**Kick-off: portable wind-up gramophone**

We sell courses on 78 rpm shellac records, and many buyers want to use them where there is no mains. They need a portable wind-up gramophone in its own carrying case, with no electric part. Plan for 3,000 a year.

What it must do:

- Play records 250 mm across. A 300 mm record must also go on with the case open. Centre holes are 7.24 to 7.30 mm.
- Take standard steel needles, 16 mm long with shanks of 1.0 to 1.6 mm. The user fits a new one for each side. The needle should press on the record with 1.0 to 1.6 N.
- Turn at 78 rpm, and let the user trim the speed over at least 72 to 84 rpm.
- Play a four-minute side on one full wind.
- Wind fully by hand in no more than 50 turns, with no more than 25 N at the hand. It is wound standing on a table, which must not be in the way. If the user lets go, the winder must not spin back.
- Survive 5,000 full winds.
- Let a listener 4 m away in a quiet room follow speech.
- Stay open when someone bumps it.

Carrying:

- Closed, with everything that belongs to it stowed inside, including needles for an evening, it must fit in 340 x 510 x 185 mm over all projections.
- It is carried in one hand and may weigh 8 kg at most.

We are a small maker with our own joinery, sheet-metal and machine shops. Suppliers within reach do moulding in plastic and rubber, sand and die casting, forging, gear cutting, pressing, spinning, wire forming, extrusion, heat treatment, plating, upholstery and printing, and sell standard hardware.

The designer's answer:

**What the needle asks of the motor**

I aim at 1.25 N on the needle. With friction of 0.28, the outer groove of a 250 mm record drags with 1.25 x 0.28 x 120 = 42 N mm. Near the label, at 50 mm, it is 18 N mm. Four minutes at 78 rpm are 312 turns. The motor must therefore give most at the start, which suits a spring.

**One large spring**

The spring is tempered strip, 25 x 0.8 mm and 5.05 m long. At 1400 MPa it gives 25 x 0.8² / 6 x 1400 = 3,730 N mm. Two gear stages, 144:19 and 108:18, step the speed up 45.5 times. At an assumed 70% efficiency the spindle gets 57 N mm. Strip of 0.7 mm at the same stress would give 44 N mm, which leaves the governor almost nothing to work with.

The side uses 312 / 45.5 = 6.9 of the spring's 8.7 working turns. The price is a barrel 94 mm across its wall and 110 mm over its flange, and a spring of 0.8 kg.

**Winding beside a table**

A crank straight on the spring's arbor would need 3,730 / 55 = 68 N. A seven-start worm on a 36-tooth gear divides that by 5.1, to 13 N before friction; I estimate 21 N with it. The spring's working turns take 8.7 x 5.14 = 45 turns of the crank.

The worm's lead angle is 30 degrees, so it can be driven backward. A pawl on a 24-tooth ratchet holds the arbor.

The winding shaft lies only 31.5 mm above the table at the worm. Level, a 55 mm crank would swing below the table top. I tilt the shaft by 15 degrees, which keeps the grip at least 25 mm above the table and the collar behind it 22 mm. A 65 mm crank would need only 18 N, but its collar would pass 12.8 mm above the table, and fingers up to 20 mm thick would scrape. The crank is a bent 6 mm rod of toughened 42CrMo4, which screws into the shaft and tightens as it winds. A brass escutcheon in the wall is its outer bearing. With 25 N at the middle of the grip, 81 mm outside it, the weakest section is the thread's 4.8 mm core, which bends with at most 25 x 81 / 10.7 = 190 MPa.

**Holding 78 rpm**

A worm wheel drives the governor shaft at 12 times the spindle's speed, 936 rpm. Three brass weights on 0.15 mm leaf springs fly out and draw a disc against a felt pad. The speed lever swings 4 degrees each way and moves the pad 0.7 mm. Both ends of the shaft thrust on 2 mm balls. Eccentric bearings set the worm's mesh, so the pillars need no closer holes.

**A horn that fits**

I want about a metre from diaphragm to mouth. A straight horn that long does not fit a 510 mm case. A horn in the lid would have the 20 mm or so of height still free under the limit, and would need an air joint across the hinge. I fold it round the motor in the base. It ends in a mouth 113 mm wide and 38 to 54 mm high, near the hinge, where the open lid turns the sound forward. It is 0.4 mm galvanised sheet, with walls that unroll flat, and is soldered.

**Soundbox and arm**

The needle tip is 19 mm from the pivot and the diaphragm's centre 37 mm, so the diaphragm moves about twice as far as the groove. The diaphragm is 0.1 mm aluminium, 51 mm across, between two rubber rings in a zinc body.

The arm is a 20 mm brass tube in a 25 mm bore ball bearing, so the groove can lead it easily. A U-shaped neck swivels at its end to lift the soundbox. The arm is straight: the needle passes 13 mm short of the spindle. Tracking is true at a radius of 73 mm and 11 degrees out at 120 mm. An angled head would track better but complicate the swivel; I accept the error.

**Case and fittings**

Walls and panels are 9 mm poplar plywood, rebated 3 mm, glued and covered in cloth. The motor board and the baffle are of the same plywood. Common plywood, at 680 kg/m³, would bring the whole to 8.6 kg, 0.6 kg over the limit. Plywood takes a screw wherever a fitting needs one. The handle's loops are bolted through the wall, so that a jerk cannot draw their screws out of the wood. The washers and nuts lie in pockets 3.8 mm deep, because the horn's edge passes 1.5 mm from the wall. A slotted steel stay lets the lid rise to 100 degrees, then drops into a notch and locks it at 105. Its posts pass through the walls, because I estimate a pull of 350 N before the case tips. The motor hangs from the board on rubber washers. The crank stows in two clips and an eye in the lid, the neck in a clip on the back wall. A covered cup holds needles.

**Making 3,000 a year**

Press dies go to pieces that come several to a set, such as corner caps and hinge leaves, or that need a form, such as turntable and diaphragm. The soundbox body is die-cast, which asks for draft and even walls. Motor plates and levers are laser-cut; bearing holes are cut small and reamed. Barrel and needle cup are spun, with inside corner radii of two thicknesses. Gears are hobbed. The steel worms, fast pinions and winding gear are case-hardened for the 5,000 winds.

Screws, pins, balls, the arm's bearing, rubber rings, feet, the continuous hinge and needles are bought.

**Order of assembly**

Glue and cover base and lid, then fit their hardware. Lock the handle's nuts with varnish, as the horn will hide them. Screw in the horn and glue the baffle at its mouth. Wind the spring into its barrel, build the motor between its plates and hang it under the board. Screw the board down, then fit turntable, arm and soundbox. Put the stay on the lid's post, hinge the lid on, fix the stay's other end to the base, centre the escutcheon on the crank and set 78 rpm by stroboscope.

**Check against the brief**

- Closed size: met, 308 x 458 x 164 mm over screw heads, hinges, handle and feet, against 340 x 510 x 185 mm.
- Mass: estimated at 7.5 kg against 8, to be settled by weighing. I assume 450 kg/m³ for poplar plywood. The 4.85 dm³ of it then weigh 4.85 x (0.68 - 0.45) = 1.1 kg less than common plywood, and 8.6 - 1.1 = 7.5 kg; up to 540 kg/m³ would still do. The handle, meant for a load of 80 N, carries 74 N; its strength is still to be worked out. If a jerk tears it off, the falling case can injure a foot. The poplar's weight and hold on screws are to be tested, and the handle with a pull of 3 x 80 = 240 N.
- Centre hole: met; the 7.15 mm spindle tip leaves at least 0.09 mm.
- 300 mm record: met for room; brake handle and speed tab stay at least 4 mm outside its edge. Its outer groove drags with 1.25 x 0.28 x 146 = 51 N mm against 57, so starting it is to be tested.
- Needles: met; the bore is 1.65 mm and a thumb screw clamps thinner shanks.
- Needle force: estimated at 1.25 N, to be tested.
- Speed range: to be tested. At the slow end the pad touches the disc at rest; at the fast end I expect about 88 rpm.
- Four minutes: to be tested. The spring's rate leaves 28 N mm at the spindle against 18, but rubbing coils may cut that to about 22.
- Winding turns: not settled. The working turns take 45 of the 50 allowed, but a spring run right down could take up to 11.6 turns of the arbor, or 60 of the crank. They must be counted on a real spring; above 50, the worm's ratio must change. Force: estimated at 21 N, to be tested.
- Table: to be tested. The throw of 55 mm instead of 65 lifts grip and collar by 10 x cos 15° = 9.7 mm. The grip clears the table by 25 to 30 mm and the collar behind it by 12.8 + 9.7 = 22.5 mm, which passes fingers 20 mm thick with 2.5 mm to spare; room for knuckles is to be tested.
- Letting go: met. The crank can kick back by one ratchet tooth, 77 degrees at the crank, and no more.
- 5,000 winds: to be tested, above all the spring at 1400 MPa.
- Speech at 4 m: to be tested. Neck and arm are parallel tubes; only the horn flares.
- Staying open: locked at 105 degrees until the stay is lifted. Whether the stay bears 350 N at its notch isn't shown and must be worked out.
- Stowing: met; crank, neck and needles each have a place. The cup, 34 mm wide and 9 mm deep, takes at least 4 layers of 14 needles, 56 in all, enough for 3.7 hours of four-minute sides.
- 3,000 a year: the processes suit it; not costed.

Other weak spots: only rising effort tells the user that the spring is full. The stylus pivots rely on their lock nuts. The motor's lowest point, the end of the pawl's screw, hangs 1.2 mm above the floor, so a hard landing needs a test.

design.py (build123d, millimetres) builds the pieces and their assembly, and ends with product, the parts list, where each made piece names the folder of its shop programs. Its other words: bodies: what moves as one, the first standing still; joins: how the copies of a body hold; joints: a tree, each at 0 in the pose drawn; holds_by: the pair that keeps a setting, or hand, or load; stops: copies that meet at the end of a range; loops: pins that close a linkage; couples: gears, screws, belts and cables; followers: pushed along until they touch; springs: their two ends; order: each copy with the way it comes from, and how far; show: about six seconds of the product at work; along: threaded on before the wire is fixed; bends: pressed aside as the other moves; limbs: a latch, tab or flap that bends as part of its piece; yearly: how many are made in a year; spec: the ratings, loads, sizes and flows of such a product; aside: pushed off its place meanwhile. Part 1 of 3:

FILE: design.py
"""The hinge end faces -y."""
from math import acos, asin, atan, atan2, cos, degrees, dist, pi, radians, sin, tan

from build123d import *


UP, DOWN, LEFT, RIGHT, BACK, FRONT = (0, 0, 1), (0, 0, -1), (-1, 0, 0), (1, 0, 0), (0, -1, 0), (0, 1, 0)
ON_FLOOR = (Align.CENTER, Align.CENTER, Align.MIN)
PITCH = {2: 0.4, 2.5: 0.45, 3: 0.5, 4: 0.7, 6: 1}  # ISO metric coarse threads
RUN, TIGHT, FLOAT = 0.04, 0.04, 0.1  # play of a journal, interference of a press fit, end float
SHAKE = 0.5  # end float across a spun or bent piece


def at(x, y, z, way=UP):
    """A place whose z axis points the given way."""
    return Plane((x, y, z), z_dir=way).location


def polar(radius, angle):
    return radius * cos(radians(angle)), radius * sin(radians(angle))


def bearing_of(start, end):
    return degrees(atan2(end[1] - start[1], end[0] - start[0]))


def radial(radius, angle, z):
    """A place on a round piece that looks outward."""
    return at(*polar(radius, angle), z, (*polar(1, angle), 0))


# ---- Case
WIDTH, LENGTH = 300, 420
BOTTOM, SEAM, TOP = 6, 101.5, 163  # heights of the woodwork
PLY, REBATE, EDGE_R = 9, 3, 6
CLOTH, PANEL_CLOTH, PANEL_INSET, TURN_IN = 0.5, 1, 11, 8
OUT_X, OUT_Y = WIDTH / 2 - CLOTH, LENGTH / 2 - CLOTH
IN_X, IN_Y = OUT_X - PLY, OUT_Y - PLY
FLOOR, CEILING = BOTTOM + PLY, TOP - PLY
BASE_RIM, LID_RIM = SEAM - CLOTH, SEAM + CLOTH
BASE_WALL, LID_WALL = BASE_RIM - FLOOR + REBATE, CEILING + REBATE - LID_RIM
CAP_LEG, CAP_T, CAP_BOSS, CAP_SCREW_IN = 28, 0.8, 0.8, 12.5
STRAP_X, STRAP_W, STRAP_L, STRAP_T, STRAP_HOLES, STRAP_HOLE = 125, 18, 30, 1, (11.5, 24), 3.6
STRAP_PIN, STRAP_EYE, STRAP_CURL = 2.5, 1.3, 295
HINGE_Y = -LENGTH / 2 - STRAP_T - STRAP_EYE
PIANO_L, PIANO_D, KNUCKLE, FIRST_KNUCKLE = 230, 4.4, 25.4, -109.5
FOOT_D, FOOT_H, FOOT_X, FOOT_Y = 19, 5, 121, 194
CLEAR_3, HEAD_R, HEAD_H = 3.2, 3, 2.1  # clearance hole and round head (DIN 96) of the 3 mm screws

# ---- Fittings
LEVER_T, WASHER_T, WAVE_T, WAVE_GAP = 1.5, 1, 0.5, 0.7
STUD_D, STUD_L, STUD_FLANGE, STUD_HOLE = 6, LEVER_T + WAVE_GAP, 1, 6.2  # a stud stands on a wide washer, so only its own length sets the gap
STAY_PIVOT, STAY_STUD, LID_OPEN = (-165, 93), (-80, 116), 100  # y, z
STAY_T, STAY_NOTCH, STAY_CAM = 2.5, 5, 30  # thick enough not to buckle when the locked lid is pushed
POST_D, POST_WASHER, WIDE_WASHER = 5, 1.2, 0.8  # the stay pulls with 350 N before the case tips, so its posts pass through the walls
HOOK_REACH, HOOK_W, HOOK_OPEN = 28, 14, 90
NIB_ROOT, NIB_W, NIB_SLIT = -13, 1.2, 1.5  # the sprung finger in the hook's mouth
HANDLE_Z, HANDLE_W, HANDLE_T, LOOP_X, LOOP_W, LOOP_HOLE = 50, 22, 4, 69, 16, 20
LOOP_SINK, LOOP_POCKET = 3.8, 9.5  # depth and width of the pockets for the loops' washers and nuts; the horn's edge passes 1.5 from the wall
ESCUTCHEON_D, ESCUTCHEON_T, ESCUTCHEON_HOLE, ESCUTCHEON_BOSS, ESCUTCHEON_L, ESCUTCHEON_BORE = 42, 2, 16, 14, 8, 6.2
FUNNEL = 9  # the countersinks that lead the crank in
DECK, MOUTH_X, MOUTH_Y = 92, -70, -92  # top of the motor board, and the corner of its sound opening
BATTEN, BATTEN_Y, BATTEN_HOLES = (18, 80, 12), (-42, 135), (-25, 25)
CUP_AT, CUP_D, CUP_DEPTH, CUP_T = (112, -62), 34, 9, 0.8
COVER_R, COVER_ARM, COVER_TAIL, COVER_STOP = 21, 28, 8, 12
CLIP_T, CLIP_W, BUFFER_D, BUFFER_H, REST_T, REST_W, REST_HOLES = 0.8, 10, 8, 13, 2, 16, (14, 28)
CRANK_CLIP_T, CRANK_CLIP_W, CRANK_CLIP_H, CRANK_CLIP_HOLE = 0.4, 12, 13, 10

# ---- Motor
PLATE_T, LOWER, UPPER = 2.5, 22, 79.5  # LOWER and UPPER are the inner faces of the plates
MOUNT_D, MOUNT_T, MOUNT_SINK, STANDOFF_D, STANDOFF_L = 16, 4, 2.5, 7.1, 16  # the standoff lets each rubber be squeezed to 3.5
SPINDLE, ARBOR = (0, 62), (-16, -13)
MAIN_M, MAIN_N, SECOND_PINION_N = 0.8, 144, 19  # module and teeth: 7.6 : 1
FAST_M, SECOND_N, SPINDLE_N = 0.6, 108, 18  # 6 : 1
GOV_M, WORM_WHEEL_N, WORM_N, WORM_LEAD = 0.8, 36, 3, 22  # 12 : 1
WIND_M, WIND_GEAR_N, WIND_WORM_N, WIND_HELIX = 1.25, 36, 7, 60  # 1 : 5.1, left-handed, case-hardened and greased
BACKLASH, WORM_BACKLASH = 0.06, 0.14
WHEEL_T, MAIN_Z, SECOND_Z, GOV_Z, WIND_Z = 3, 48, 42, 53, 31.5
SECOND_PINION_Z, SPINDLE_PINION_Z = (45, 54), (40, 47)
WORM_WHEEL_W, WORM_L, WIND_GEAR_W, WIND_WORM_L = 6, 14, 9, 12
JOURNAL, FOOT_PIVOT, BALL_D, SECOND_SEAT, SPINDLE_D = 8, 5, 4, 10, 9
FOOT_BEARING_H, FOOT_BORE_DEPTH, FOOT_SPIGOT, BUSH_D, BUSH_L = 10, 9, 8, 11, 7
PILLAR_D, PILLAR_THREAD, PILLAR_SPIGOT = 12, 11, 6
MOUNTS, PLAIN_PILLARS = [(-71, -20), (36, -15), (-20, 100)], [(-64, -60), (44, -42)]
ARBOR_D, CORE_D, SQUARE, SQUARE_TOP, SHIM_T = 12, 22, 9, 44, 1
BARREL_R, BARREL_T, BARREL_DEPTH, BARREL_FLANGE, BARREL_BOLTS = 46, 1, 27, 55, 52
BARREL_Z = MAIN_Z + WHEEL_T
# The mainspring is 5 m long and gives 8.7 turns; fully wound it has 3.7 Nm and the same stress all along. It is drawn half wound
SPRING_W, SPRING_T, SPRING_HALF_TURNS, SPRING_STRESS = 25, 0.8, 57, 1400
TANG_BEND, TANG_END, TANG_SLOT, SPRING_RIVET = 4 * SPRING_T, 5.2, 4, 3  # its inner end is bent into a slot of the arbor, its outer end riveted
HOOK_Z = BARREL_Z + FLOAT + SPRING_W / 2
RATCHET_R, RATCHET_ROOT, RATCHET_N, RATCHET_T = 20, 17.5, 24, 4
PAWL_T = 2  # it all but fills its stud, which keeps it level with the ratchet and its spring
PAWL_PIVOT, PAWL_HEEL, CLICK_T, CLICK_HOLES = (32, -26), -25, 0.3, [(-31, -31.5), (-23, -31.5)]
TILT = 15  # the winding shaft rises toward the crank
WORM_ENDS, WORM_PIN, WORM_HUB = (-16, 10), -11, 13  # along the shaft, from the middle of its worm
BRACKET_T, BRACKET_W, BRACKET_END, BRACKET_HOLES = 3, 16, 63, (-23, -54)
BRACKET_BEND = 1.5 * BRACKET_T
WIND_SHAFT_D, WIND_SHAFT_END, CRANK_THREAD, CRANK_SPARE = 10, 122, 12, 3
CRANK_START = WIND_SHAFT_END - CRANK_THREAD  # the crank's tip seats on a cross pin here, with thread to spare

# ---- Crank
CRANK_D, CRANK_R, CRANK_BEND, CRANK_ARM = 6, 55, 9, 188  # a longer throw would scrape fingers on the table
GRIP_L, GRIP_D, GRIP_NECK, GRIP_BORE, GRIP_RECESS, BEAD_D, BEAD_T = 42, 22, 10.5, 6.3, 6, 15, 3
GRIP_AT = CRANK_ARM + CRANK_BEND + BEAD_T + 0.5


def pitch_r(module, teeth, helix=0):
    return module * teeth / cos(radians(helix)) / 2


def ball_depth(bore, depth, ball):
    """How deep the middle of a ball lies that sits in the cone of a drilled hole."""
    return depth + bore / 2 / tan(radians(59)) - ball / 2 / sin(radians(59))


BALL_Z = LOWER + FOOT_BEARING_H - ball_depth(FOOT_PIVOT, FOOT_BORE_DEPTH, BALL_D)
SHAFT_FOOT, SHAFT_SHOULDER, SECOND_SHOULDER = BALL_Z + BALL_D / 2, UPPER - BUSH_L - 0.3, UPPER - FOOT_BEARING_H - 1
_a, _b, _c = pitch_r(FAST_M, SECOND_N + SPINDLE_N), pitch_r(MAIN_M, MAIN_N + SECOND_PINION_N), dist(SPINDLE, ARBOR)
_second = polar(_a, bearing_of(SPINDLE, ARBOR) + degrees(acos((_a**2 + _c**2 - _b**2) / (2 * _a * _c))))
SECOND = (SPINDLE[0] + _second[0], SPINDLE[1] + _second[1])
WIND_GEAR_HELIX = 90 + TILT - WIND_HELIX
WIND_Y = ARBOR[1] + pitch_r(WIND_M, WIND_GEAR_N, WIND_GEAR_HELIX) + pitch_r(WIND_M, WIND_WORM_N, WIND_HELIX)
GOV_Y = SPINDLE[1] + pitch_r(GOV_M, WORM_WHEEL_N, WORM_LEAD) + pitch_r(GOV_M, WORM_N, 90 - WORM_LEAD)

# ---- Governor, measured along its shaft from the worm; the leaves bow 3.8 and draw the disc 0.7, and the collar is set for 78 rpm
GOV_D, GOV_PIVOT, GOV_ENDS, GOV_PIVOT_L = 4, 2.5, (-10, 79), 2.5
PLUG_D, PLUG_L, ECCENTRIC, PLUG_DEPTH, PLUG_BALL, PLUG_SLOT = 6, 17, 0.4, 3.5, 2, 1
PLUG_BALL_Z = ball_depth(GOV_PIVOT, PLUG_DEPTH, PLUG_BALL)
PLUG_GAP = GOV_PIVOT_L + PLUG_BALL / 2 + FLOAT / 2 - PLUG_BALL_Z  # the shaft's tips thrust on balls, and its shoulders stay this clear
COLLAR_D, COLLAR_Z, COLLAR_SET = 12, (14, 24.5), 17
LEAF_T, LEAF_W, LEAF_SPAN, LEAF_MID, WEIGHTS = 0.15, 4, 52, 47.5, (0, 120, 240)
WEIGHT_D, WEIGHT_H = 16, 9.5
DISC_D, DISC_Z, PAD_GAP = 30, 77, 0.7
PAD_D, PAD_T, PAD_ARM, PAD_ARM_W, PAD_FLAT = 6, 3, 10, 8, 3.5
SPEED_AT = (SPINDLE[0] - DISC_Z + PAD_GAP + PAD_T + LEVER_T + PAD_FLAT, GOV_Y + 22)
SPEED_D, SPEED_FLATS, SPEED_L, SPEED_W, SPEED_WAY, SPEED_SWING = 11, 6, 200, 10, 20, 4
SCALE_T, SCALE_STOP, TICKS, SPEED_SPRING_T = WASHER_T, SPEED_L - 10, (SPEED_L + 2, SPEED_L + 8), 0.4
SPEED_Z = DECK + SCALE_T
GOV_PILLARS = [(SPINDLE[0] + 20.5, GOV_Y), (SPINDLE[0] - 90, GOV_Y)]

# ---- Turntable and brake
TABLE_D, TABLE_T, TABLE_Z, TABLE_RIM, FELT_T = 250, 1, 106, 10, 2.5
DISH_R, DISH_DEPTH = (15, 48), 6  # a cone stiffens the middle of the turntable
HUB_D, HUB_NECK, HUB_HEAD, HUB_Z, HUB_TOP, HUB_SLOT, DRIVE_PIN = 25, 18, (21, 0.8), 84, TABLE_Z - DISH_DEPTH, 4, 3
HUB_SLOT_W = 3.5  # it drops over the free ends of the coiled drive pin, ISO 8750
TIP_D, TIP_Z = 7.15, 118  # for the 7.24 mm hole of a 78 rpm record
CLIP_GROOVE = (6, HUB_TOP + 1.2, 0.75)  # DIN 6799 size 6: diameter, lower side, width
DRIVE_PIN_Z = HUB_Z + HUB_SLOT - DRIVE_PIN / 2
RECORD_T = 2
BRAKE_ARM, BRAKE_HANDLE, BRAKE_W, BRAKE_TAB, BRAKE_WAY, BRAKE_OFF, BRAKE_BITE = 25, 33, 12, 9, 55, 12, 0.3

# ---- Sound path
ARM_AT, ARM_Z, ARM_D, ARM_WALL, ARM_BEND, ARM_L, ARM_FOOT, ARM_SWING = (-108, -112), 133, 20, 1, 30, 105, 72, 105
RACE_BORE, RACE_D, RACE_W = 25, 37, 7  # ball bearing 6805
ARM_BASE_D, ARM_BASE_T, ARM_SPIGOT, ARM_BASE_FOOT, ARM_BOLTS, SLEEVE_FOOT = 60, 2, 42, 80, 26, 82
SLEEVE_BORE = RACE_BORE + 0.2  # grease seals this gap
SEAL_BORE, SEAL_D, SEAL_T, SEAL_SQUEEZE = 21.5, 34, 4, 1
RACE_TOP, RACE_SEAT = DECK + ARM_BASE_T, RACE_D + 0.02  # H7: the outer ring slides in, and the arm ring holds it
FINGER_D, FINGER_L, LUG_REACH, LUG_W = 4, 24, 33, 10
FINGER_Z, SLEEVE_TOP = RACE_TOP + 6.5, RACE_TOP + 10  # the stop finger swings over the head of an arm screw
SOCKET_D, SNOUT_D, SNOUT_END, SOCKET_BORE, ARM_END, KEEPER_Z = 36, 27, 30, 21, 11, 22
NECK_D, NECK_WALL, NECK_R, NECK_LEG, FERRULE_START, SOLDER = 16, 0.8, 32, 40, 11, 0.1
PARK, CLIP_H = 20, CLIP_T + BUFFER_H + NECK_D / 2  # the neck hangs so far, and lies on the buffer in its clip
BOX_D, BOX_BACK, BOX_BOSS, BOX_BOSS_L, BOX_BOLTS, OUTLET_D = 62, 3.5, 26, 15, 28.4, 14
ISOLATOR_D, ISOLATOR_L, ISOLATOR_BORE = 20, 9, 15.8
DIAPHRAGM_D, DIAPHRAGM_T, DIAPHRAGM_CONE, GASKET, BOX_HALF = 51, 0.1, 1.5, 2.5, 2.2
GUARD_T, EAR_Y, PIVOT_X, PIVOT_Z = 1.5, 4, 37, 8.5
CHUCK_W, CHUCK_X, THUMB_X = 6, (31, 47), 44
BAR_T, BAR_Y, BAR_IN, BAR_TIP, BAR_RIVET = 0.6, -2.1, 4, 3.6, 1.2
NEEDLE_D, NEEDLE_L, NEEDLE_HOLE, NEEDLE_IN, NEEDLE_ANGLE = 1.6, 16, 1.65, 7, 60
NEEDLE_REACH = CHUCK_X[1] - NEEDLE_IN + NEEDLE_L
PLAY = degrees(asin((TABLE_Z + FELT_T + RECORD_T + NEEDLE_REACH * sin(radians(NEEDLE_ANGLE)) - ARM_Z) / (2 * NECK_R)))
HORN_T, HORN_LAP, HORN_ROOF, HORN_SLOPE, HORN_END = 0.4, 2, 50.5, 8, MOUTH_Y + PLY
HORN_WALL = [(137, HORN_END + 0.5), (137, 197), (-137, 197), (-137, 80), (-120, -128), (-95, -128), (-104, 80), (-97, 155), (76, 142), (62, -55), (24, HORN_END + 0.5)]
HORN_RADII, HORN_LUGS = [60, 60, 200, 11, 11, 200, 25, 30, 40], [(-90, -60), (-10, 140), (57, -10)]
THROAT_D, THROAT_WALL, THROAT_FLANGE_T = 25, 1, 2.5
THROAT_FOOT = HORN_ROOF + ARM_AT[0] * tan(radians(HORN_SLOPE)) + HORN_T / cos(radians(HORN_SLOPE))


# ---- Places
def wall_place(way, z):
    reach = IN_X if way[0] else IN_Y
    return Plane((way[0] * reach, way[1] * reach, z), x_dir=(-way[1], way[0], 0), z_dir=way).location


BASE_WALLS = {way: wall_place(way, BASE_RIM - BASE_WALL / 2) for way in (LEFT, RIGHT, BACK, FRONT)}
LID_WALLS = {way: wall_place(way, LID_RIM + LID_WALL / 2) for way in (LEFT, RIGHT, BACK, FRONT)}
BASE_FACE, LID_FACE = Pos(0, 0, BOTTOM), Pos(0, 0, TOP) * Rot(0, 180, 0)
BOTTOM_PLACE, TOP_PLACE, BOARD_PLACE = Pos(0, 0, FLOOR) * Rot(0, 180, 0), Pos(0, 0, CEILING), Pos(0, 0, DECK - PLY)
BATTENS = [Pos(side * (IN_X - BATTEN[0] / 2), y, DECK - PLY - BATTEN[2]) for y in BATTEN_Y for side in (-1, 1)]
CAP_FRAME = Plane((0, 0, 0), x_dir=(1, -1, 0), z_dir=(1, 1, 1)).location  # the cap is pressed along its diagonal
CAP_HOLES = [at(CAP_T + CAP_BOSS, -CAP_SCREW_IN, -CAP_SCREW_IN, RIGHT), at(-CAP_SCREW_IN, CAP_T + CAP_BOSS, -CAP_SCREW_IN, FRONT)]
CORNERS = [Plane((side * WIDTH / 2, -LENGTH / 2, z + up * CLOTH), x_dir=BACK if side * up > 0 else (side, 0, 0), z_dir=(0, 0, up)).location
           for z, up in ((BOTTOM, -1), (TOP, 1)) for side in (-1, 1)]
LOWER_STRAPS, UPPER_STRAPS = ([Plane((side * STRAP_X, -LENGTH / 2, SEAM), x_dir=way, z_dir=BACK).location for side in (-1, 1)] for way in (LEFT, RIGHT))
HINGE = Pos(0, HINGE_Y, SEAM)
FEET = [at(x * FOOT_X, y * FOOT_Y, FOOT_H, DOWN) for y in (-1, 1) for x in (-1, 1)]
HANDLE = Plane((0, LENGTH / 2, HANDLE_Z), x_dir=LEFT, z_dir=FRONT).location
LOOPS = [HANDLE * Pos(side * LOOP_X, 0) for side in (-1, 1)]
HOOK = HANDLE * Pos(0, SEAM - HOOK_REACH / 2 - HANDLE_Z)
STAY = Plane((IN_X, *STAY_PIVOT), x_dir=(0, *polar(1, bearing_of(STAY_PIVOT, STAY_STUD))), z_dir=LEFT).location
WINDER = Plane((ARBOR[0], WIND_Y, WIND_Z), x_dir=BACK, z_dir=(-cos(radians(TILT)), 0, sin(radians(TILT)))).location
GRIP = WINDER * Pos(CRANK_R, 0, GRIP_AT)
ESCUTCHEON = Plane((-WIDTH / 2, WIND_Y, WIND_Z + (WIDTH / 2 + (ESCUTCHEON_T - ESCUTCHEON_L) / 2 + ARBOR[0]) * tan(radians(TILT))), x_dir=BACK, z_dir=LEFT).location
MOTOR_ARBOR, MOTOR_SPINDLE = Pos(*ARBOR), Pos(*SPINDLE)
BARREL = MOTOR_ARBOR * Pos(0, 0, BARREL_Z + BARREL_DEPTH + BARREL_T) * Rot(180, 0, 0)
PAWL = MOTOR_ARBOR * Pos(*PAWL_PIVOT, LOWER)
GOVERNOR = Plane((SPINDLE[0], GOV_Y, GOV_Z), x_dir=BACK, z_dir=LEFT).location
LEAVES = [GOVERNOR * Rot(0, 0, angle) * Plane((COLLAR_D / 2, 0, LEAF_MID), x_dir=UP, z_dir=RIGHT).location for angle in WEIGHTS]
SPEED = Pos(*SPEED_AT) * Rot(0, 0, SPEED_WAY)
PAD_ARM_PLACE = Plane((SPEED_AT[0] - PAD_FLAT, SPEED_AT[1], GOV_Z), x_dir=BACK, z_dir=LEFT).location
BRAKE = Pos(*SPINDLE, DECK) * Rot(0, 0, BRAKE_WAY) * Pos(BRAKE_ARM, TABLE_D / 2 - BRAKE_BITE + PAD_T + BRAKE_TAB + LEVER_T / 2)
COVER = Pos(CUP_AT[0] - COVER_ARM, CUP_AT[1], DECK)
ARM = Pos(*ARM_AT)
SOCKET = ARM * Plane((ARM_L, 0, ARM_Z), x_dir=RIGHT, z_dir=BACK).location
NECK = SOCKET * Rot(0, 0, -PARK)
SOUNDBOX = NECK * Pos(2 * NECK_R, 0, PIVOT_Z) * Rot(0, 0, -NEEDLE_ANGLE - PLAY) * Rot(180, 0, 0)
BOX_KEY = radial(BOX_BOSS / 2, 180, 3 - BOX_HALF - BOX_BACK - BOX_BOSS_L)  # a screw here enters the neck and fixes the needle's angle
REST = NECK * Plane((NECK_R, -CLIP_H, NECK_LEG + NECK_R), x_dir=UP, z_dir=FRONT).location
REST_REACH = IN_Y + REST.position.Y
STOWED = Pos(20, 100, CEILING) * Rot(0, 180, 0)  # the crank's tip goes into the eye, its shank and its throw into a clip each
CRANK_CLIPS, CRANK_EYE = [STOWED * Pos(25, 0) * Rot(0, 0, 90), STOWED * Pos(0, CRANK_R - 20)], STOWED * Pos(60, 0)
_lug = LUG_REACH - LEVER_T / 2, LUG_W / 2
ARM_STOP = bearing_of((0, 0), _lug) + degrees(asin(FINGER_D / 2 / dist((0, 0), _lug)))
COVER_STUD = -COVER_STOP, -(COVER_TAIL + STUD_D) / 2
_stud = dist((0, 0), COVER_STUD)
COVER_OPEN = -bearing_of((0, 0), COVER_STUD) - degrees(acos((COVER_ARM**2 + _stud**2 - (COVER_R + STUD_D / 2)**2) / (2 * COVER_ARM * _stud)))

SCALE_HOLES = [Rot(0, 0, side * SPEED_SWING) * Pos(SCALE_STOP, side * (SPEED_W + STUD_D) / 2) for side in (-1, 1)]
# Shouldered studs: pivots of hook, brake and cover; stops of hook and brake; the hook's stud on the lid; stops of cover and speed lever
STUDS = [HOOK, BRAKE, COVER, HOOK * Pos(-13, -(HOOK_W + STUD_D) / 2), BRAKE * Rot(0, 0, -BRAKE_OFF) * Pos(-20, (BRAKE_W + STUD_D) / 2),
         HOOK * Pos(0, HOOK_REACH), COVER * Pos(*COVER_STUD), *[SPEED * Pos(0, 0, DECK) * hole for hole in SCALE_HOLES]]
POSTS, POST_ENDS = ([at(x, *p, way) for p in (STAY_PIVOT, STAY_STUD)] for x, way in ((IN_X, LEFT), (WIDTH / 2, RIGHT)))

LOOP_SEATS = [loop * Pos(0, side * LOOP_HOLE, STRAP_T) for loop in LOOPS for side in (-1, 1)]
LOOP_ENDS = [seat * Pos(0, 0, LOOP_SINK - PLY - CLOTH - STRAP_T) * Rot(180, 0, 0) for seat in LOOP_SEATS]  # where the washers lie in their pockets
PIANO_HOLES = [(x, -OUT_Y + PLY / 2) for x in (-96, -32, 32, 96)]
ARM_HOLES = [Pos(*polar(ARM_BOLTS, angle)) for angle in (80, 200, 320)]
REST_SEATS = [at(REST_REACH - REST_T, 0, -z, LEFT) for z in REST_HOLES]
CRANK_CLIP_SEATS = [Pos(0, side * CRANK_CLIP_HOLE, CRANK_CLIP_T) for side in (-1, 1)]
ESCUTCHEON_SEATS = [Pos(side * ESCUTCHEON_HOLE, 0, ESCUTCHEON_T) for side in (-1, 1)]
# Wood screws: diameter, length, and the place of each head
CAP_SCREWS = 3, 10, [corner * hole for corner in CORNERS for hole in CAP_HOLES]
STRAP_SCREWS = 2.5, 10, [strap * Pos(0, y, STRAP_T) for strap in LOWER_STRAPS + UPPER_STRAPS for y in STRAP_HOLES]
PIANO_SCREWS = 2.5, 12, [at(x, y, SEAM, way) for way in (UP, DOWN) for x, y in PIANO_HOLES]

FOOT_SCREWS = 3, 10, [foot * Pos(0, 0, 2) for foot in FEET]
ESCUTCHEON_SCREWS = 3, 10, [ESCUTCHEON * seat for seat in ESCUTCHEON_SEATS]
STUD_SCREWS = 3, 12, [stud * Pos(0, 0, WASHER_T + STUD_L + STUD_FLANGE) for stud in STUDS]
CLIP_SCREWS = 3, 8, [clip * seat for clip in CRANK_CLIPS for seat in CRANK_CLIP_SEATS] + [CRANK_EYE * Pos(0, 0, LEVER_T)]
REST_SCREWS = 3, 10, [REST * seat for seat in REST_SEATS]
HORN_SCREWS = 3, 8, [Pos(x, y, FLOOR + HORN_T) for x, y in HORN_LUGS]
BATTEN_SCREWS = 3, 25, [batten * at(side * BATTEN[0] / 2, y, BATTEN[2] / 2, (side, 0, 0)) for batten, side in zip(BATTENS, (1, -1, 1, -1)) for y in BATTEN_HOLES]
ARM_SCREWS = 3, 12, [ARM * Pos(0, 0, RACE_TOP + LEVER_T) * hole for hole in ARM_HOLES]
BOARD_SCREWS = 3, 20, [batten * Pos(0, 0, BATTEN[2] + PLY) for batten in BATTENS]
OUTER_SCREWS = [CAP_SCREWS, STRAP_SCREWS, FOOT_SCREWS, ESCUTCHEON_SCREWS, STUD_SCREWS]
FACE_SCREWS = OUTER_SCREWS + [CLIP_SCREWS, REST_SCREWS, HORN_SCREWS, BATTEN_SCREWS, ARM_SCREWS]
PILOT = {2.5: 1.7, 3: 2}
PIANO_PILOT, PIANO_SINK = 14, 2 * (PIANO_SCREWS[0] - CLOTH)


# ---- Features; each works on the piece that is being built
def revolved(points, mode=Mode.ADD, places=(Location(),)):
    with BuildSketch(Plane.XZ, mode=Mode.PRIVATE) as section:
        Polygon(*points, align=None)
    body = revolve(section.sketch, Axis.Z, mode=Mode.PRIVATE)
    add([place * body for place in places], mode=mode)


def turned(start, *steps, edge=0.3):
    """A stepped round along z. Each step is (diameter, where it ends); both ends are chamfered."""
    line, z = [], start
    for d, end in steps:
        line += [(d / 2, z), (d / 2, end)]
        z = end
    (first, _), (last, _) = line[0], line[-1]
    if edge:
        line = [(first - edge, start), (first, start + edge), *line[1:-1], (last, z - edge), (last - edge, z)]
    revolved([(0, start), *line, (0, z)])


def bored(d, start, end):
    revolved([(0, start), (d / 2, start), (d / 2, end), (0, end)], Mode.SUBTRACT)


def drilled(places, d, depth):
    """Holes that end in the drill's point."""
    revolved([(0, 0), (d / 2, 0), (d / 2, -depth), (0, -depth - d / 2 / tan(radians(59)))], Mode.SUBTRACT, places)


def tapped(places, d, depth):
    """Blind threads, drilled three pitches deeper."""
    core, end = (d - PITCH[d]) / 2, depth + 3 * PITCH[d]
    revolved([(0, 0), (d / 2, 0), (d / 2, -depth), (core, -depth), (core, -end), (0, -end - core / tan(radians(59)))], Mode.SUBTRACT, places)


def pierced(places, d, depth):
    revolved([(0, 0.5), (d / 2, 0.5), (d / 2, -depth), (0, -depth)], Mode.SUBTRACT, places)


def sunk(places, d):
    """Countersinks of 90 degrees."""
    revolved([(0, 0), (d / 2, 0), (0, -d / 2)], Mode.SUBTRACT, places)


def ribbon(plane, points, radius, t):
    """The section of a bent sheet, from its middle line."""
    with BuildSketch(plane, mode=Mode.PRIVATE) as section:
        with BuildLine():
            FilletPolyline(*points, radius=radius)
        trace(line_width=t)
    return section.sketch


def bent(plane, points, radius, t, width):
    extrude(ribbon(plane, points, radius, t), amount=width / 2, both=True)


def thumb_tab(plane, reach, width, radius=1.5 * LEVER_T):
    bent(plane, [(reach - 8, LEVER_T / 2), (reach, LEVER_T / 2), (reach, 11)], radius, LEVER_T, width)


def worm_form(module, starts, helix):
    """Pitch radius, lead, flank angle and width of the gap, in a worm's axial section."""
    r, across = pitch_r(module, starts, helix), sin(radians(abs(helix)))
    return r, 2 * pi * r / tan(radians(helix)), atan(tan(radians(20)) / across), (pi * module / 2 + WORM_BACKLASH) / across


def toothed(module, teeth, start, end, helix=0, blank=False):
    """Teeth of 20 degrees, one on +x halfway up: involute, or a worm's straight flanks beyond a helix of 45 degrees."""
    worm = abs(helix) > 45
    r, pressure = pitch_r(module, teeth, helix), atan(tan(radians(20)) / cos(radians(helix)))
    base, root, tip = r * cos(pressure), r - 1.25 * module, r + module
    if blank:
        return turned(start, (2 * tip, end), edge=0)
    twist, low = degrees((end - start) * tan(radians(helix)) / r), root if worm else max(base, root)

    def half(radius):
        if worm:
            _, lead, flank, gap = worm_form(module, teeth, helix)
            return 180 / teeth - 360 * (gap / 2 + (radius - r) * tan(flank)) / abs(lead)
        roll = acos(min(1, base / radius))
        return degrees((pi / 2 - BACKLASH / module) / teeth + tan(pressure) - pressure - tan(roll) + roll)

    radii, edges = [low + (tip - low) * k for k in (0, 0.1, 0.3, 0.55, 0.8, 1)], []
    for middle in (360 * k / teeth - twist / 2 for k in range(teeth)):
        for side in (-1, 1):
            edges.append(Edge.make_spline([Vector(polar(x, middle + side * half(x))) for x in radii]))
            if root < low:
                edges.append(Edge.make_line(*(polar(x, middle + side * half(low)) for x in (root, low))))
        edges.append(Edge.make_three_point_arc(*(polar(tip, middle + k * half(tip)) for k in (-1, 0, 1))))
        edges.append(Edge.make_three_point_arc(*(polar(root, middle + a) for a in (half(low), 180 / teeth, 360 / teeth - half(low)))))
    section, rise = Pos(0, 0, start) * Face(Wire(edges)), Vector(0, 0, end - start)
    add(Solid.extrude_linear_with_rotation(section, (0, 0, start), rise, twist) if helix else Solid.extrude(section, rise))


def heads_on(piece, place, groups, depth):
    """The screws, in a piece's own frame, whose shanks lie in it at depth(length) under their heads."""
    heads = [(d, length, place.inverse() * head) for d, length, places in groups for head in places]
    return [(d, head) for d, length, head in heads if piece.is_inside((head * Pos(0, 0, -depth(length))).position)]


def pilot_holes(piece, place):
    for d, head in heads_on(piece, place, FACE_SCREWS, lambda length: length - 3):
        pierced([head], PILOT[d], 4 * PLY)
    for d, head in heads_on(piece, place, [PIANO_SCREWS], lambda length: length - 3):
        drilled([head], PILOT[d], PIANO_PILOT + CLOTH)
        sunk([head], 2 * d)


def screw_holes(place):
    """Punched holes in cloth for the screws that come from outside."""
    heads = [head for _, _, places in OUTER_SCREWS for head in places] + POST_ENDS + LOOP_SEATS
    pierced([place.inverse() * head for head in heads], CLEAR_3, 7)


# ---- Woodwork
def make_side(place, height):
    with BuildPart() as side:
        Box(2 * OUT_Y, height, PLY, align=ON_FLOOR)
        fillet(side.edges().filter_by(Axis.Y).group_by(Axis.Z)[-1], EDGE_R)
        with Locations(*[(end * (OUT_Y - PLY / 2), 0) for end in (-1, 1)]):
            Box(PLY, height, REBATE, align=ON_FLOOR, mode=Mode.SUBTRACT)
        pilot_holes(side.part, place)
    return side.part


def make_end(place, height):
    with BuildPart() as end:
        Box(2 * (IN_X + REBATE), height, PLY, align=ON_FLOOR)
        pilot_holes(end.part, place)
    return end.part


def make_panel(place):
    with BuildPart() as panel:
        Box(2 * OUT_X, 2 * OUT_Y, PLY, align=ON_FLOOR)
        fillet(panel.edges().filter_by(Axis.Z) + panel.edges().group_by(Axis.Z)[-1], EDGE_R)
        with BuildSketch():
            Rectangle(WIDTH, LENGTH)
            Rectangle(2 * IN_X, 2 * IN_Y, mode=Mode.SUBTRACT)
        extrude(amount=REBATE, mode=Mode.SUBTRACT)
        pilot_holes(panel.part, place)
    return panel.part


def make_base_left():
    with BuildPart() as side:
        add(make_side(BASE_WALLS[LEFT], BASE_WALL))
        pierced([BASE_WALLS[LEFT].inverse() * ESCUTCHEON], ESCUTCHEON_BOSS + 2, 2 * PLY)
    return side.part


def make_stay_side(place, height, post):
    with BuildPart() as side:
        add(make_side(place, height))
        pierced([place.inverse() * post], POST_D, 2 * PLY)
    return side.part


def make_base_right():
    return make_stay_side(BASE_WALLS[RIGHT], BASE_WALL, POSTS[0])


def make_base_back():
    return make_end(BASE_WALLS[BACK], BASE_WALL)


def make_base_front():
    """Pockets inside take the washers and nuts of the handle's loops."""
    inverse = BASE_WALLS[FRONT].inverse()
    with BuildPart() as end:
        add(make_end(BASE_WALLS[FRONT], BASE_WALL))
        pierced([inverse * seat for seat in LOOP_SEATS], CLEAR_3, 2 * PLY)
        pierced([inverse * place * Pos(0, 0, LOOP_SINK) for place in LOOP_ENDS], LOOP_POCKET, LOOP_SINK)
    return end.part


def make_bottom():
    return make_panel(BOTTOM_PLACE)


def make_lid_left():
    return make_side(LID_WALLS[LEFT], LID_WALL)


def make_lid_right():
    return make_stay_side(LID_WALLS[RIGHT], LID_WALL, POSTS[1])


def make_lid_back():
    return make_end(LID_WALLS[BACK], LID_WALL)


def make_lid_front():
    return make_end(LID_WALLS[FRONT], LID_WALL)


def make_lid_top():
    return make_panel(TOP_PLACE)


def make_batten():
    with BuildPart() as batten:
        Box(*BATTEN, align=ON_FLOOR)
        pierced([Pos(0, 0, BATTEN[2])], PILOT[3], BATTEN[2])
        pierced([at(BATTEN[0] / 2, y, BATTEN[2] / 2, RIGHT) for y in BATTEN_HOLES], CLEAR_3, BATTEN[0])
    return batten.part


# Under the board, for the rubber mounts and the pillars' screws: centre, diameter, depth
BOARD_POCKETS = [(p, MOUNT_D + 0.5, MOUNT_SINK) for p in MOUNTS] + [(p, 11, 3.5) for p in PLAIN_PILLARS + GOV_PILLARS]


def make_motor_board():
    x, y = IN_X - 0.3, IN_Y - 0.3
    with BuildPart() as board:
        with BuildSketch() as plan:
            Polygon((-x, -y), (MOUTH_X, -y), (MOUTH_X, MOUTH_Y), (x, MOUTH_Y), (x, y), (-x, y), align=None)
            fillet(plan.vertices().sort_by_distance((MOUTH_X, MOUTH_Y))[0], 12)
        extrude(amount=PLY)
        for centres, d in (([SPINDLE], HUB_D + 4), ([SPEED_AT], JOURNAL + 4), ([ARM_AT], ARM_SPIGOT + 0.5), ([CUP_AT], CUP_D + 5),
                           (MOUNTS, STANDOFF_D + 3), ([tuple(batten.position)[:2] for batten in BATTENS], CLEAR_3)):
            pierced([Pos(*centre, PLY) for centre in centres], d, PLY)
        for centre, d, depth in BOARD_POCKETS:
            pierced([at(*centre, 0, DOWN)], d, depth)
        pilot_holes(board.part, BOARD_PLACE)
    return board.part


def roof_at(x):
    return HORN_ROOF + x * tan(radians(HORN_SLOPE))


def make_baffle():
    mouth, top, notch = HORN_WALL[-1][0], DECK - PLY, (-129, -90, 42)  # the notch passes the horn's narrow leg
    with BuildPart() as baffle:
        with BuildSketch() as plan:
            Polygon((-IN_X, FLOOR), (notch[0], FLOOR), (notch[0], notch[2]), notch[1:], (notch[1], FLOOR), (mouth, FLOOR),
                    (mouth, roof_at(mouth)), (IN_X, roof_at(IN_X)), (IN_X, top), (-IN_X, top), align=None)
            fillet([v for v in plan.vertices() if FLOOR + 1 < v.Y < roof_at(mouth) + 1], 5)
        extrude(amount=PLY)
    return baffle.part


# ---- Covering
def make_band(place, height):
    """Cloth round the walls, turned over the rounded edges and the rim. Its pleats at the corners are cut away"""
    flap_x, flap_y, notch = WIDTH / 2 - PANEL_INSET, LENGTH / 2 - PANEL_INSET, EDGE_R + 1
    with BuildPart() as band:
        for grow, mode in ((CLOTH, Mode.ADD), (0, Mode.SUBTRACT)):
            box = Pos(0, 0, -grow) * Box(2 * (OUT_X + grow), 2 * (OUT_Y + grow), height - CLOTH + grow, align=ON_FLOOR, mode=Mode.PRIVATE)
            add(box.fillet(EDGE_R + grow, box.edges().filter_by(Axis.Z) + box.edges().group_by(Axis.Z)[0]), mode=mode)
        Box(2 * flap_x, 2 * flap_y, PLY, mode=Mode.SUBTRACT)
        for x, y in ((1, 1), (1, -1), (-1, 1), (-1, -1)):
            with Locations((x * OUT_X, y * OUT_Y)):
                Box(2 * notch, 2 * notch, 2 * notch, mode=Mode.SUBTRACT)
                Box(4 * PANEL_INSET, 0.3, PLY, rotation=(0, 0, 45 * x * y), mode=Mode.SUBTRACT)
        for plane, out, half in ((Plane.XZ, OUT_X, IN_Y), (Plane.XZ.rotated((0, 0, 180)), OUT_X, IN_Y), (Plane.YZ, OUT_Y, IN_X)):
            corner = out + CLOTH / 2, height + CLOTH / 2
            bent(plane, [(corner[0], height - 2), corner, (out - TURN_IN, corner[1])], 1.5 * CLOTH, CLOTH, 2 * half)
        with Locations((-100, OUT_Y, 0)):
            Box(0.3, 4 * PANEL_INSET, 4 * height, mode=Mode.SUBTRACT)  # the ends meet on the front
        screw_holes(place)
    return band.part


def make_base_cloth():
    with BuildPart() as band:
        add(make_band(BASE_FACE, BASE_RIM - BOTTOM))
        pierced([BASE_FACE.inverse() * ESCUTCHEON], ESCUTCHEON_BOSS + 2, PLY)
    return band.part


def make_lid_cloth():
    return make_band(LID_FACE, TOP - LID_RIM)


def make_top_cloth():
    with BuildPart() as cloth:
        with BuildSketch():
            Rectangle(WIDTH - 2 * PANEL_INSET, LENGTH - 2 * PANEL_INSET)
            with Locations(*[(side * WIDTH / 2, -LENGTH / 2) for side in (-1, 1)]):
                Circle(CAP_LEG + 0.3, mode=Mode.SUBTRACT)
        extrude(amount=PANEL_CLOTH)
    return cloth.part


def make_bottom_cloth():
    with BuildPart() as cloth:
        add(make_top_cloth())
        with GridLocations(2 * FOOT_X, 2 * FOOT_Y, 2, 2):
            Hole(CLEAR_3 / 2)
    return cloth.part


# ---- Case fittings
def cap_form(grow, size=3 * CAP_LEG):
    """The covered corner of the case with the cap's two bosses, grown by so much."""
    with BuildPart() as form:
        with Locations((grow, grow, grow)):
            Box(size, size, size, align=Align.MAX)
        fillet([e for e in form.edges() if min(tuple(e.center())) > -0.75 * size], EDGE_R + CLOTH + grow)
        seat = 3.4 + grow / 5
        revolved([(0, -CAP_BOSS), (seat + 2, -CAP_BOSS), (seat, 0), (0, 0)], places=[hole * Pos(0, 0, grow - CAP_T) for hole in CAP_HOLES])
    return form.part


def make_corner_cap():
    """Each face is a quarter circle; the rim is trimmed along the diagonal."""
    upright, r = CAP_FRAME.inverse(), EDGE_R + CLOTH
    leg, middle, crest = CAP_LEG - 0.5, CAP_LEG * cos(pi / 4), r * (1 - cos(pi / 4))
    rim = [(0, -r, -leg), (0, -middle, -middle), (0, -leg, -r), (-crest, -leg, -crest), (-r, -leg, 0)]
    with BuildPart() as cap:
        add(upright * cap_form(CAP_T))
        add(upright * cap_form(0), mode=Mode.SUBTRACT)
        with BuildSketch():
            with BuildLine():
                for angle in (0, 120, 240):
                    seen = [tuple((Rot(0, 0, angle) * upright * Pos(*p)).position)[:2] for p in rim]
                    ThreePointArc(*seen[:3])
                    ThreePointArc(*seen[2:])
            make_face()
        extrude(amount=CAP_LEG, both=True, mode=Mode.INTERSECT)
        pierced([upright * hole for hole in CAP_HOLES], CLEAR_3, 2 * CAP_T)
    return cap.part


def make_strap(knuckles):
    """A scalloped hinge leaf; knuckles are (middle, width) along the pin."""
    waist, scallop, back, axis = 7.4, 12, 2.6, STRAP_T + STRAP_EYE
    with BuildPart() as leaf:
        with BuildSketch() as plan:
            with Locations((0, (STRAP_L + back) / 2)):
                Rectangle(STRAP_W, STRAP_L - back)
            with Locations(*[(side * (waist + scallop), sum(STRAP_HOLES) / 2) for side in (-1, 1)]):
                Circle(scallop, mode=Mode.SUBTRACT)
            fillet([v for v in plan.vertices() if back + 1 < v.Y < STRAP_L - 1], 6)
            fillet(plan.vertices().group_by(Axis.Y)[-1], 4)
        extrude(amount=STRAP_T)
        for middle, width in knuckles:
            with BuildSketch(Plane.YZ.offset(middle)):
                with BuildLine():
                    Line((back, STRAP_T / 2), (0, STRAP_T / 2))
                    CenterArc((0, axis), STRAP_EYE + STRAP_T / 2, -90, -STRAP_CURL)
                trace(line_width=STRAP_T)
            extrude(amount=width / 2, both=True)
        holes = [Pos(0, y, STRAP_T) for y in STRAP_HOLES]
        pierced(holes, STRAP_HOLE, STRAP_T)
        sunk(holes, 2 * STRAP_SCREWS[0])
    return leaf.part


def make_lower_strap():
    return make_strap([(side * STRAP_W / 3, STRAP_W / 3) for side in (-1, 1)])


def make_upper_strap():
    return make_strap([(0, STRAP_W / 3 - 0.4)])


def make_piano_leaf(side):
    """One leaf of the continuous hinge; the lower one (-1) carries the pin."""
    ends = [-PIANO_L / 2, *(FIRST_KNUCKLE + k * KNUCKLE for k in range(9)), PIANO_L / 2]
    with BuildPart() as leaf:
        start = PIANO_D / 2 + FLOAT
        with Locations((0, (start - IN_Y - HINGE_Y) / 2, side * CLOTH / 2)):
            Box(PIANO_L, -IN_Y - HINGE_Y - start, CLOTH)
        for a, b in list(zip(ends, ends[1:]))[side > 0::2]:
            with BuildSketch(Plane.YZ.offset(a + FLOAT)):
                Circle(PIANO_D / 2)
                with Locations((start / 2, side * CLOTH / 2)):
                    Rectangle(start, CLOTH)
            extrude(amount=b - a - 2 * FLOAT)
        Cylinder(1 + (side > 0) * RUN, PIANO_L, rotation=(0, 90, 0), mode=Mode.SUBTRACT if side > 0 else Mode.ADD)
        sunk([at(x, y - HINGE_Y, 0, (0, 0, -side)) for x, y in PIANO_HOLES], 2 * PIANO_SCREWS[0])
    return leaf.part


def make_stud():
    with BuildPart() as stud:
        turned(0, (STUD_D, STUD_L), (11, STUD_L + STUD_FLANGE), edge=0.2)
        bored(CLEAR_3, 0, STUD_L + STUD_FLANGE)
    return stud.part


POST_FOOT, POST_NECK = 0.5 - PLY, POST_WASHER + STAY_T + WAVE_GAP


def make_stay_post():
    with BuildPart() as post:
        turned(POST_FOOT, (POST_D - RUN, POST_WASHER), (STUD_D, POST_NECK), (11, POST_NECK + 1.5))
        tapped([at(0, 0, POST_FOOT, DOWN)], 3, 8)
    return post.part

def make_stay():
    """The slanted end of the slot cams the lid's post into the notch, 5 degrees further; the square wall locks it there."""
    reach, way = dist((HINGE_Y, SEAM), STAY_STUD), bearing_of((HINGE_Y, SEAM), STAY_STUD)
    y, z = polar(reach, way + LID_OPEN)
    shut, end = dist(STAY_PIVOT, STAY_STUD) - 2, dist(STAY_PIVOT, (HINGE_Y + y, SEAM + z)) + (STUD_D - STUD_HOLE) / 2
    notch = Polygon((end, 0), (end + STAY_NOTCH * tan(radians(STAY_CAM)), STAY_NOTCH), (end, STAY_NOTCH), align=None)
    with BuildPart() as stay:
        with BuildSketch():
            for start, width, mode in ((0, 14, Mode.ADD), (shut, STUD_HOLE, Mode.SUBTRACT)):
                SlotCenterPoint(((start + end) / 2, 0), (end, 0), width, mode=mode)
                add(offset(notch, width / 2, mode=Mode.PRIVATE), mode=mode)
            Circle(STUD_HOLE / 2, mode=Mode.SUBTRACT)
        extrude(amount=STAY_T)
    return stay.part

def make_hook():
    """The lid's stud snaps past a nib 0.4 high, on a finger between two slits."""
    head, half = 11, STUD_HOLE / 2
    low = -half - NIB_W
    mouth = [(head + 1, half + 0.5), (5, half - 0.4), (0, half), (0, -half), (0.3, -half), (1.6, 0.45 - half), (4.5, low + 0.5), (4.5, low),
             (0, low), (0, low - NIB_SLIT), (5, low - NIB_SLIT), (head + 1, -8)]
    with BuildPart() as hook:
        with BuildSketch():
            SlotCenterPoint((0, HOOK_REACH / 2), (0, HOOK_REACH), HOOK_W)
            with Locations((0, HOOK_REACH)):
                SlotCenterPoint((-4.5, 0), (0, 0), 2 * head)
                with Locations((half - STUD_D / 2, 0)):
                    Circle(half, mode=Mode.SUBTRACT)
                Polygon(*mouth, align=None, mode=Mode.SUBTRACT)
                for y in (NIB_SLIT / 2 - half, low - NIB_SLIT / 2):
                    SlotCenterPoint((NIB_ROOT / 2, y), (0, y), NIB_SLIT, mode=Mode.SUBTRACT)
            Circle(half, mode=Mode.SUBTRACT)
        extrude(amount=LEVER_T)
        thumb_tab(Plane.YZ.offset(-4.5), HOOK_REACH + head + 7, 8, 4.5 * LEVER_T)
    return hook.part


def make_handle():
    low, high, end = HANDLE_T / 2, 31, LOOP_X + LOOP_W / 2
    with BuildPart() as handle:
        bent(Plane.XZ, [(-end, low), (-52, low), (-34, high), (34, high), (52, low), (end, low)], 14, HANDLE_T, HANDLE_W)
        with BuildSketch():
            with Locations(*[(side * (end + 7), 0) for side in (-1, 1)]):
                RectangleRounded(14, HANDLE_W + 12, 3)
        extrude(amount=HANDLE_T)
    return handle.part


def make_handle_loop():
    low, high, inner, end = STRAP_T / 2, HANDLE_T + STRAP_T / 2, HANDLE_W / 2 + 1.5, LOOP_HOLE + 5
    with BuildPart() as loop:
        bent(Plane.YZ, [(-end, low), (-inner, low), (-inner, high), (inner, high), (inner, low), (end, low)], 1.4 * STRAP_T, STRAP_T, LOOP_W)
        fillet([e for e in loop.edges().filter_by(Axis.Z) if abs(e.center().Y) > end - 1], 3)
        pierced([Pos(0, side * LOOP_HOLE, STRAP_T) for side in (-1, 1)], CLEAR_3, STRAP_T)
    return loop.part


ESCUTCHEON_MOUTH = ESCUTCHEON.inverse() * WINDER * Pos(0, 0, (WIDTH / 2 + ESCUTCHEON_T + ARBOR[0]) / cos(radians(TILT)))


def make_escutcheon(blank=False):
    """The crank's outer bearing, which also aims it at the winding shaft; its wide screw holes let it be set on the crank."""
    with BuildPart() as bush:
        turned(-ESCUTCHEON_L, (ESCUTCHEON_BOSS, 0), (ESCUTCHEON_D, ESCUTCHEON_T))
        if not blank:
            pierced([ESCUTCHEON_MOUTH], ESCUTCHEON_BORE, 2 * ESCUTCHEON_L)
            sunk([ESCUTCHEON_MOUTH * Pos(0, 0, 2)], FUNNEL + 4)
            pierced(ESCUTCHEON_SEATS, 4, ESCUTCHEON_T)
    return bush.part


def vee_legs(d, t, width, height, foot, waist):
    """A spring clip that grips a round in two vees; each leg is drawn 0.3 into it."""
    belly = (d / 2 - 0.3 + t / 2) / cos(radians(25))
    rise = (belly - waist) / tan(radians(25))
    leg = [(foot, t / 2), (waist, height - rise), (belly, height), (waist, height + rise), (waist + 3, height + rise + 5)]
    bent(Plane.XZ, [(-x, z) for x, z in leg[::-1]] + leg, 4.5 * t, t, width)


def make_clip():
    with BuildPart() as clip:
        vee_legs(NECK_D, CLIP_T, CLIP_W, CLIP_H, 7, 7)
        pierced([Pos(0, 0, CLIP_T)], CLEAR_3, CLIP_T)
    return clip.part


def make_arm_rest():
    back = REST_REACH - REST_T / 2
    with BuildPart() as rest:
        bent(Plane.XZ, [(-8, -REST_T / 2), (back, -REST_T / 2), (back, -REST_HOLES[1] - 6)], 1.5 * REST_T, REST_T, REST_W)
        pierced([Location(), *REST_SEATS], CLEAR_3, REST_T)
    return rest.part


def make_crank_clip():
    with BuildPart() as clip:
        with BuildSketch():
            SlotOverall(2 * CRANK_CLIP_HOLE + 8, 8, rotation=90)
        extrude(amount=CRANK_CLIP_T)
        vee_legs(CRANK_D, CRANK_CLIP_T, CRANK_CLIP_W, CRANK_CLIP_H, 7.5, 2.1)
        pierced(CRANK_CLIP_SEATS, CLEAR_3, CRANK_CLIP_T)
    return clip.part


def make_crank_eye():
    reach = 9
    with BuildPart() as eye:
        bent(Plane.XZ, [(-6, LEVER_T / 2), (reach, LEVER_T / 2), (reach, CRANK_CLIP_H + 7)], 1.5 * LEVER_T, LEVER_T, 14)
        pierced([Pos(0, 0, LEVER_T)], CLEAR_3, LEVER_T)
        pierced([at(reach + LEVER_T / 2, 0, CRANK_CLIP_H, RIGHT)], CRANK_D + 0.5, LEVER_T)
    return eye.part


# Spun and pressed pieces: the middle line of the wall, its corner radius, and the thickness
CUP_LINE = [(0, CUP_T / 2), ((CUP_D + CUP_T) / 2, CUP_T / 2), ((CUP_D + CUP_T) / 2, CUP_DEPTH + CUP_T / 2), (CUP_D / 2 + 5, CUP_DEPTH + CUP_T / 2)], 2.5 * CUP_T, CUP_T
BARREL_LINE = [(ARBOR_D / 2, BARREL_T / 2), (BARREL_R + BARREL_T / 2, BARREL_T / 2), (BARREL_R + BARREL_T / 2, BARREL_DEPTH + BARREL_T / 2),
               (BARREL_FLANGE, BARREL_DEPTH + BARREL_T / 2)], 2.5 * BARREL_T, BARREL_T
TABLE_LINE = [(HUB_NECK / 2 + 0.05, DISH_DEPTH + TABLE_T / 2), (DISH_R[0], DISH_DEPTH + TABLE_T / 2), (DISH_R[1], TABLE_T / 2),
              ((TABLE_D - TABLE_T) / 2, TABLE_T / 2), ((TABLE_D - TABLE_T) / 2, TABLE_RIM)], 2.5 * TABLE_T, TABLE_T
DIAPHRAGM_LINE = [(BAR_RIVET / 2 + 0.05, DIAPHRAGM_CONE), (3, DIAPHRAGM_CONE), (15, 0), (16.5, 0.4), (18.5, -0.4), (20.5, 0.4), (22, 0), (DIAPHRAGM_D / 2, 0)], 1.5, DIAPHRAGM_T


def make_needle_cup():
    with BuildPart() as cup:
        revolve(ribbon(Plane.XZ, *CUP_LINE), Axis.Z)
    return cup.part


def make_cup_cover():
    """One stud stops it both ways: shut by its tail, open by its rim."""
    with BuildPart() as cover:
        with BuildSketch():
            with Locations((COVER_ARM, 0)):
                Circle(COVER_R)
            SlotCenterPoint((5, 0), (0, 0), 14)
            SlotCenterPoint((-COVER_STOP / 2, 0), (0, 0), COVER_TAIL)
            Circle(STUD_HOLE / 2, mode=Mode.SUBTRACT)
        extrude(amount=LEVER_T)
        thumb_tab(Plane.YZ.offset(COVER_ARM), COVER_R + 4, 12)
    return cover.part


# ---- Winding
def make_crank():
    end = GRIP_AT + GRIP_L - GRIP_RECESS + 0.3
    with BuildPart() as crank:
        with BuildLine(Plane.XZ):
            FilletPolyline((0, CRANK_START), (0, CRANK_ARM), (CRANK_R, CRANK_ARM), (CRANK_R, end), radius=CRANK_BEND)
        with BuildSketch(Plane.XY.offset(CRANK_START)):
            Circle(CRANK_D / 2)
        sweep()
        chamfer([face.edge() for face in crank.faces().filter_by(GeomType.PLANE)], 0.5)
        tapped([Pos(CRANK_R, 0, end)], 4, 10)
    return crank.part


def make_grip():
    shoulder = GRIP_L - 2
    with BuildPart() as grip:
        with BuildSketch(Plane.XZ) as section:
            with BuildLine():
                Polyline((4.5, GRIP_L), (0, GRIP_L), (0, 0), (GRIP_NECK / 2, 0), (GRIP_D / 2, shoulder))
                ThreePointArc((GRIP_D / 2, shoulder), (GRIP_D / 4 + 2, GRIP_L - 0.6), (4.5, GRIP_L))
            make_face()
            fillet(section.vertices().sort_by(Axis.X)[-1], 1)
        revolve(axis=Axis.Z)
        bored(GRIP_BORE, 0, GRIP_L)
        bored(9, GRIP_L - GRIP_RECESS, GRIP_L)
    return grip.part


def make_grip_collar():
    with BuildPart() as collar:
        Cylinder(BEAD_D / 2, BEAD_T, align=ON_FLOOR)
        fillet(collar.edges().filter_by(GeomType.CIRCLE), 1)
        Hole((CRANK_D + SOLDER) / 2)
    return collar.part


CRANK_STOP = CRANK_START - DRIVE_PIN / 2


def make_winding_shaft():
    with BuildPart() as shaft:
        turned(WORM_ENDS[0], (JOURNAL - RUN, BRACKET_END + SHAKE), (WIND_SHAFT_D, WIND_SHAFT_END))
        tapped([Pos(0, 0, WIND_SHAFT_END)], CRANK_D, CRANK_THREAD + 2)
        sunk([Pos(0, 0, WIND_SHAFT_END)], FUNNEL)
        pierced([radial(JOURNAL, 0, z) for z in (WORM_PIN, CRANK_STOP)], DRIVE_PIN, 2 * JOURNAL)
    return shaft.part


def make_winding_worm(blank=False):
    with BuildPart() as worm:
        turned(WORM_ENDS[0], (WORM_HUB, WORM_ENDS[1]))
        toothed(WIND_M, WIND_WORM_N, -WIND_WORM_L / 2, WIND_WORM_L / 2, -WIND_HELIX, blank)
        bored(JOURNAL, *WORM_ENDS)
        pierced([radial(JOURNAL, 0, WORM_PIN)], DRIVE_PIN, 2 * JOURNAL)
    return worm.part


BRACKET_AXIS = Plane((0, 0, WIND_Z - LOWER), x_dir=BACK, z_dir=Plane(WINDER).z_dir).location


def bracket_line():
    """The middle line of the bracket's flat bar, from the top of one ear to the top of the other."""
    ears = []
    for s in (WORM_ENDS[1] + FLOAT + BRACKET_T / 2, BRACKET_END - BRACKET_T / 2):
        x, _, z = (BRACKET_AXIS * Pos(0, 0, s)).position
        top = polar(BRACKET_W / 2, 90 - TILT)
        ears.append([(x + top[0], z + top[1]), (x - (z - BRACKET_T / 2) * tan(radians(TILT)), BRACKET_T / 2)])
    return ears[0] + ears[1][::-1]
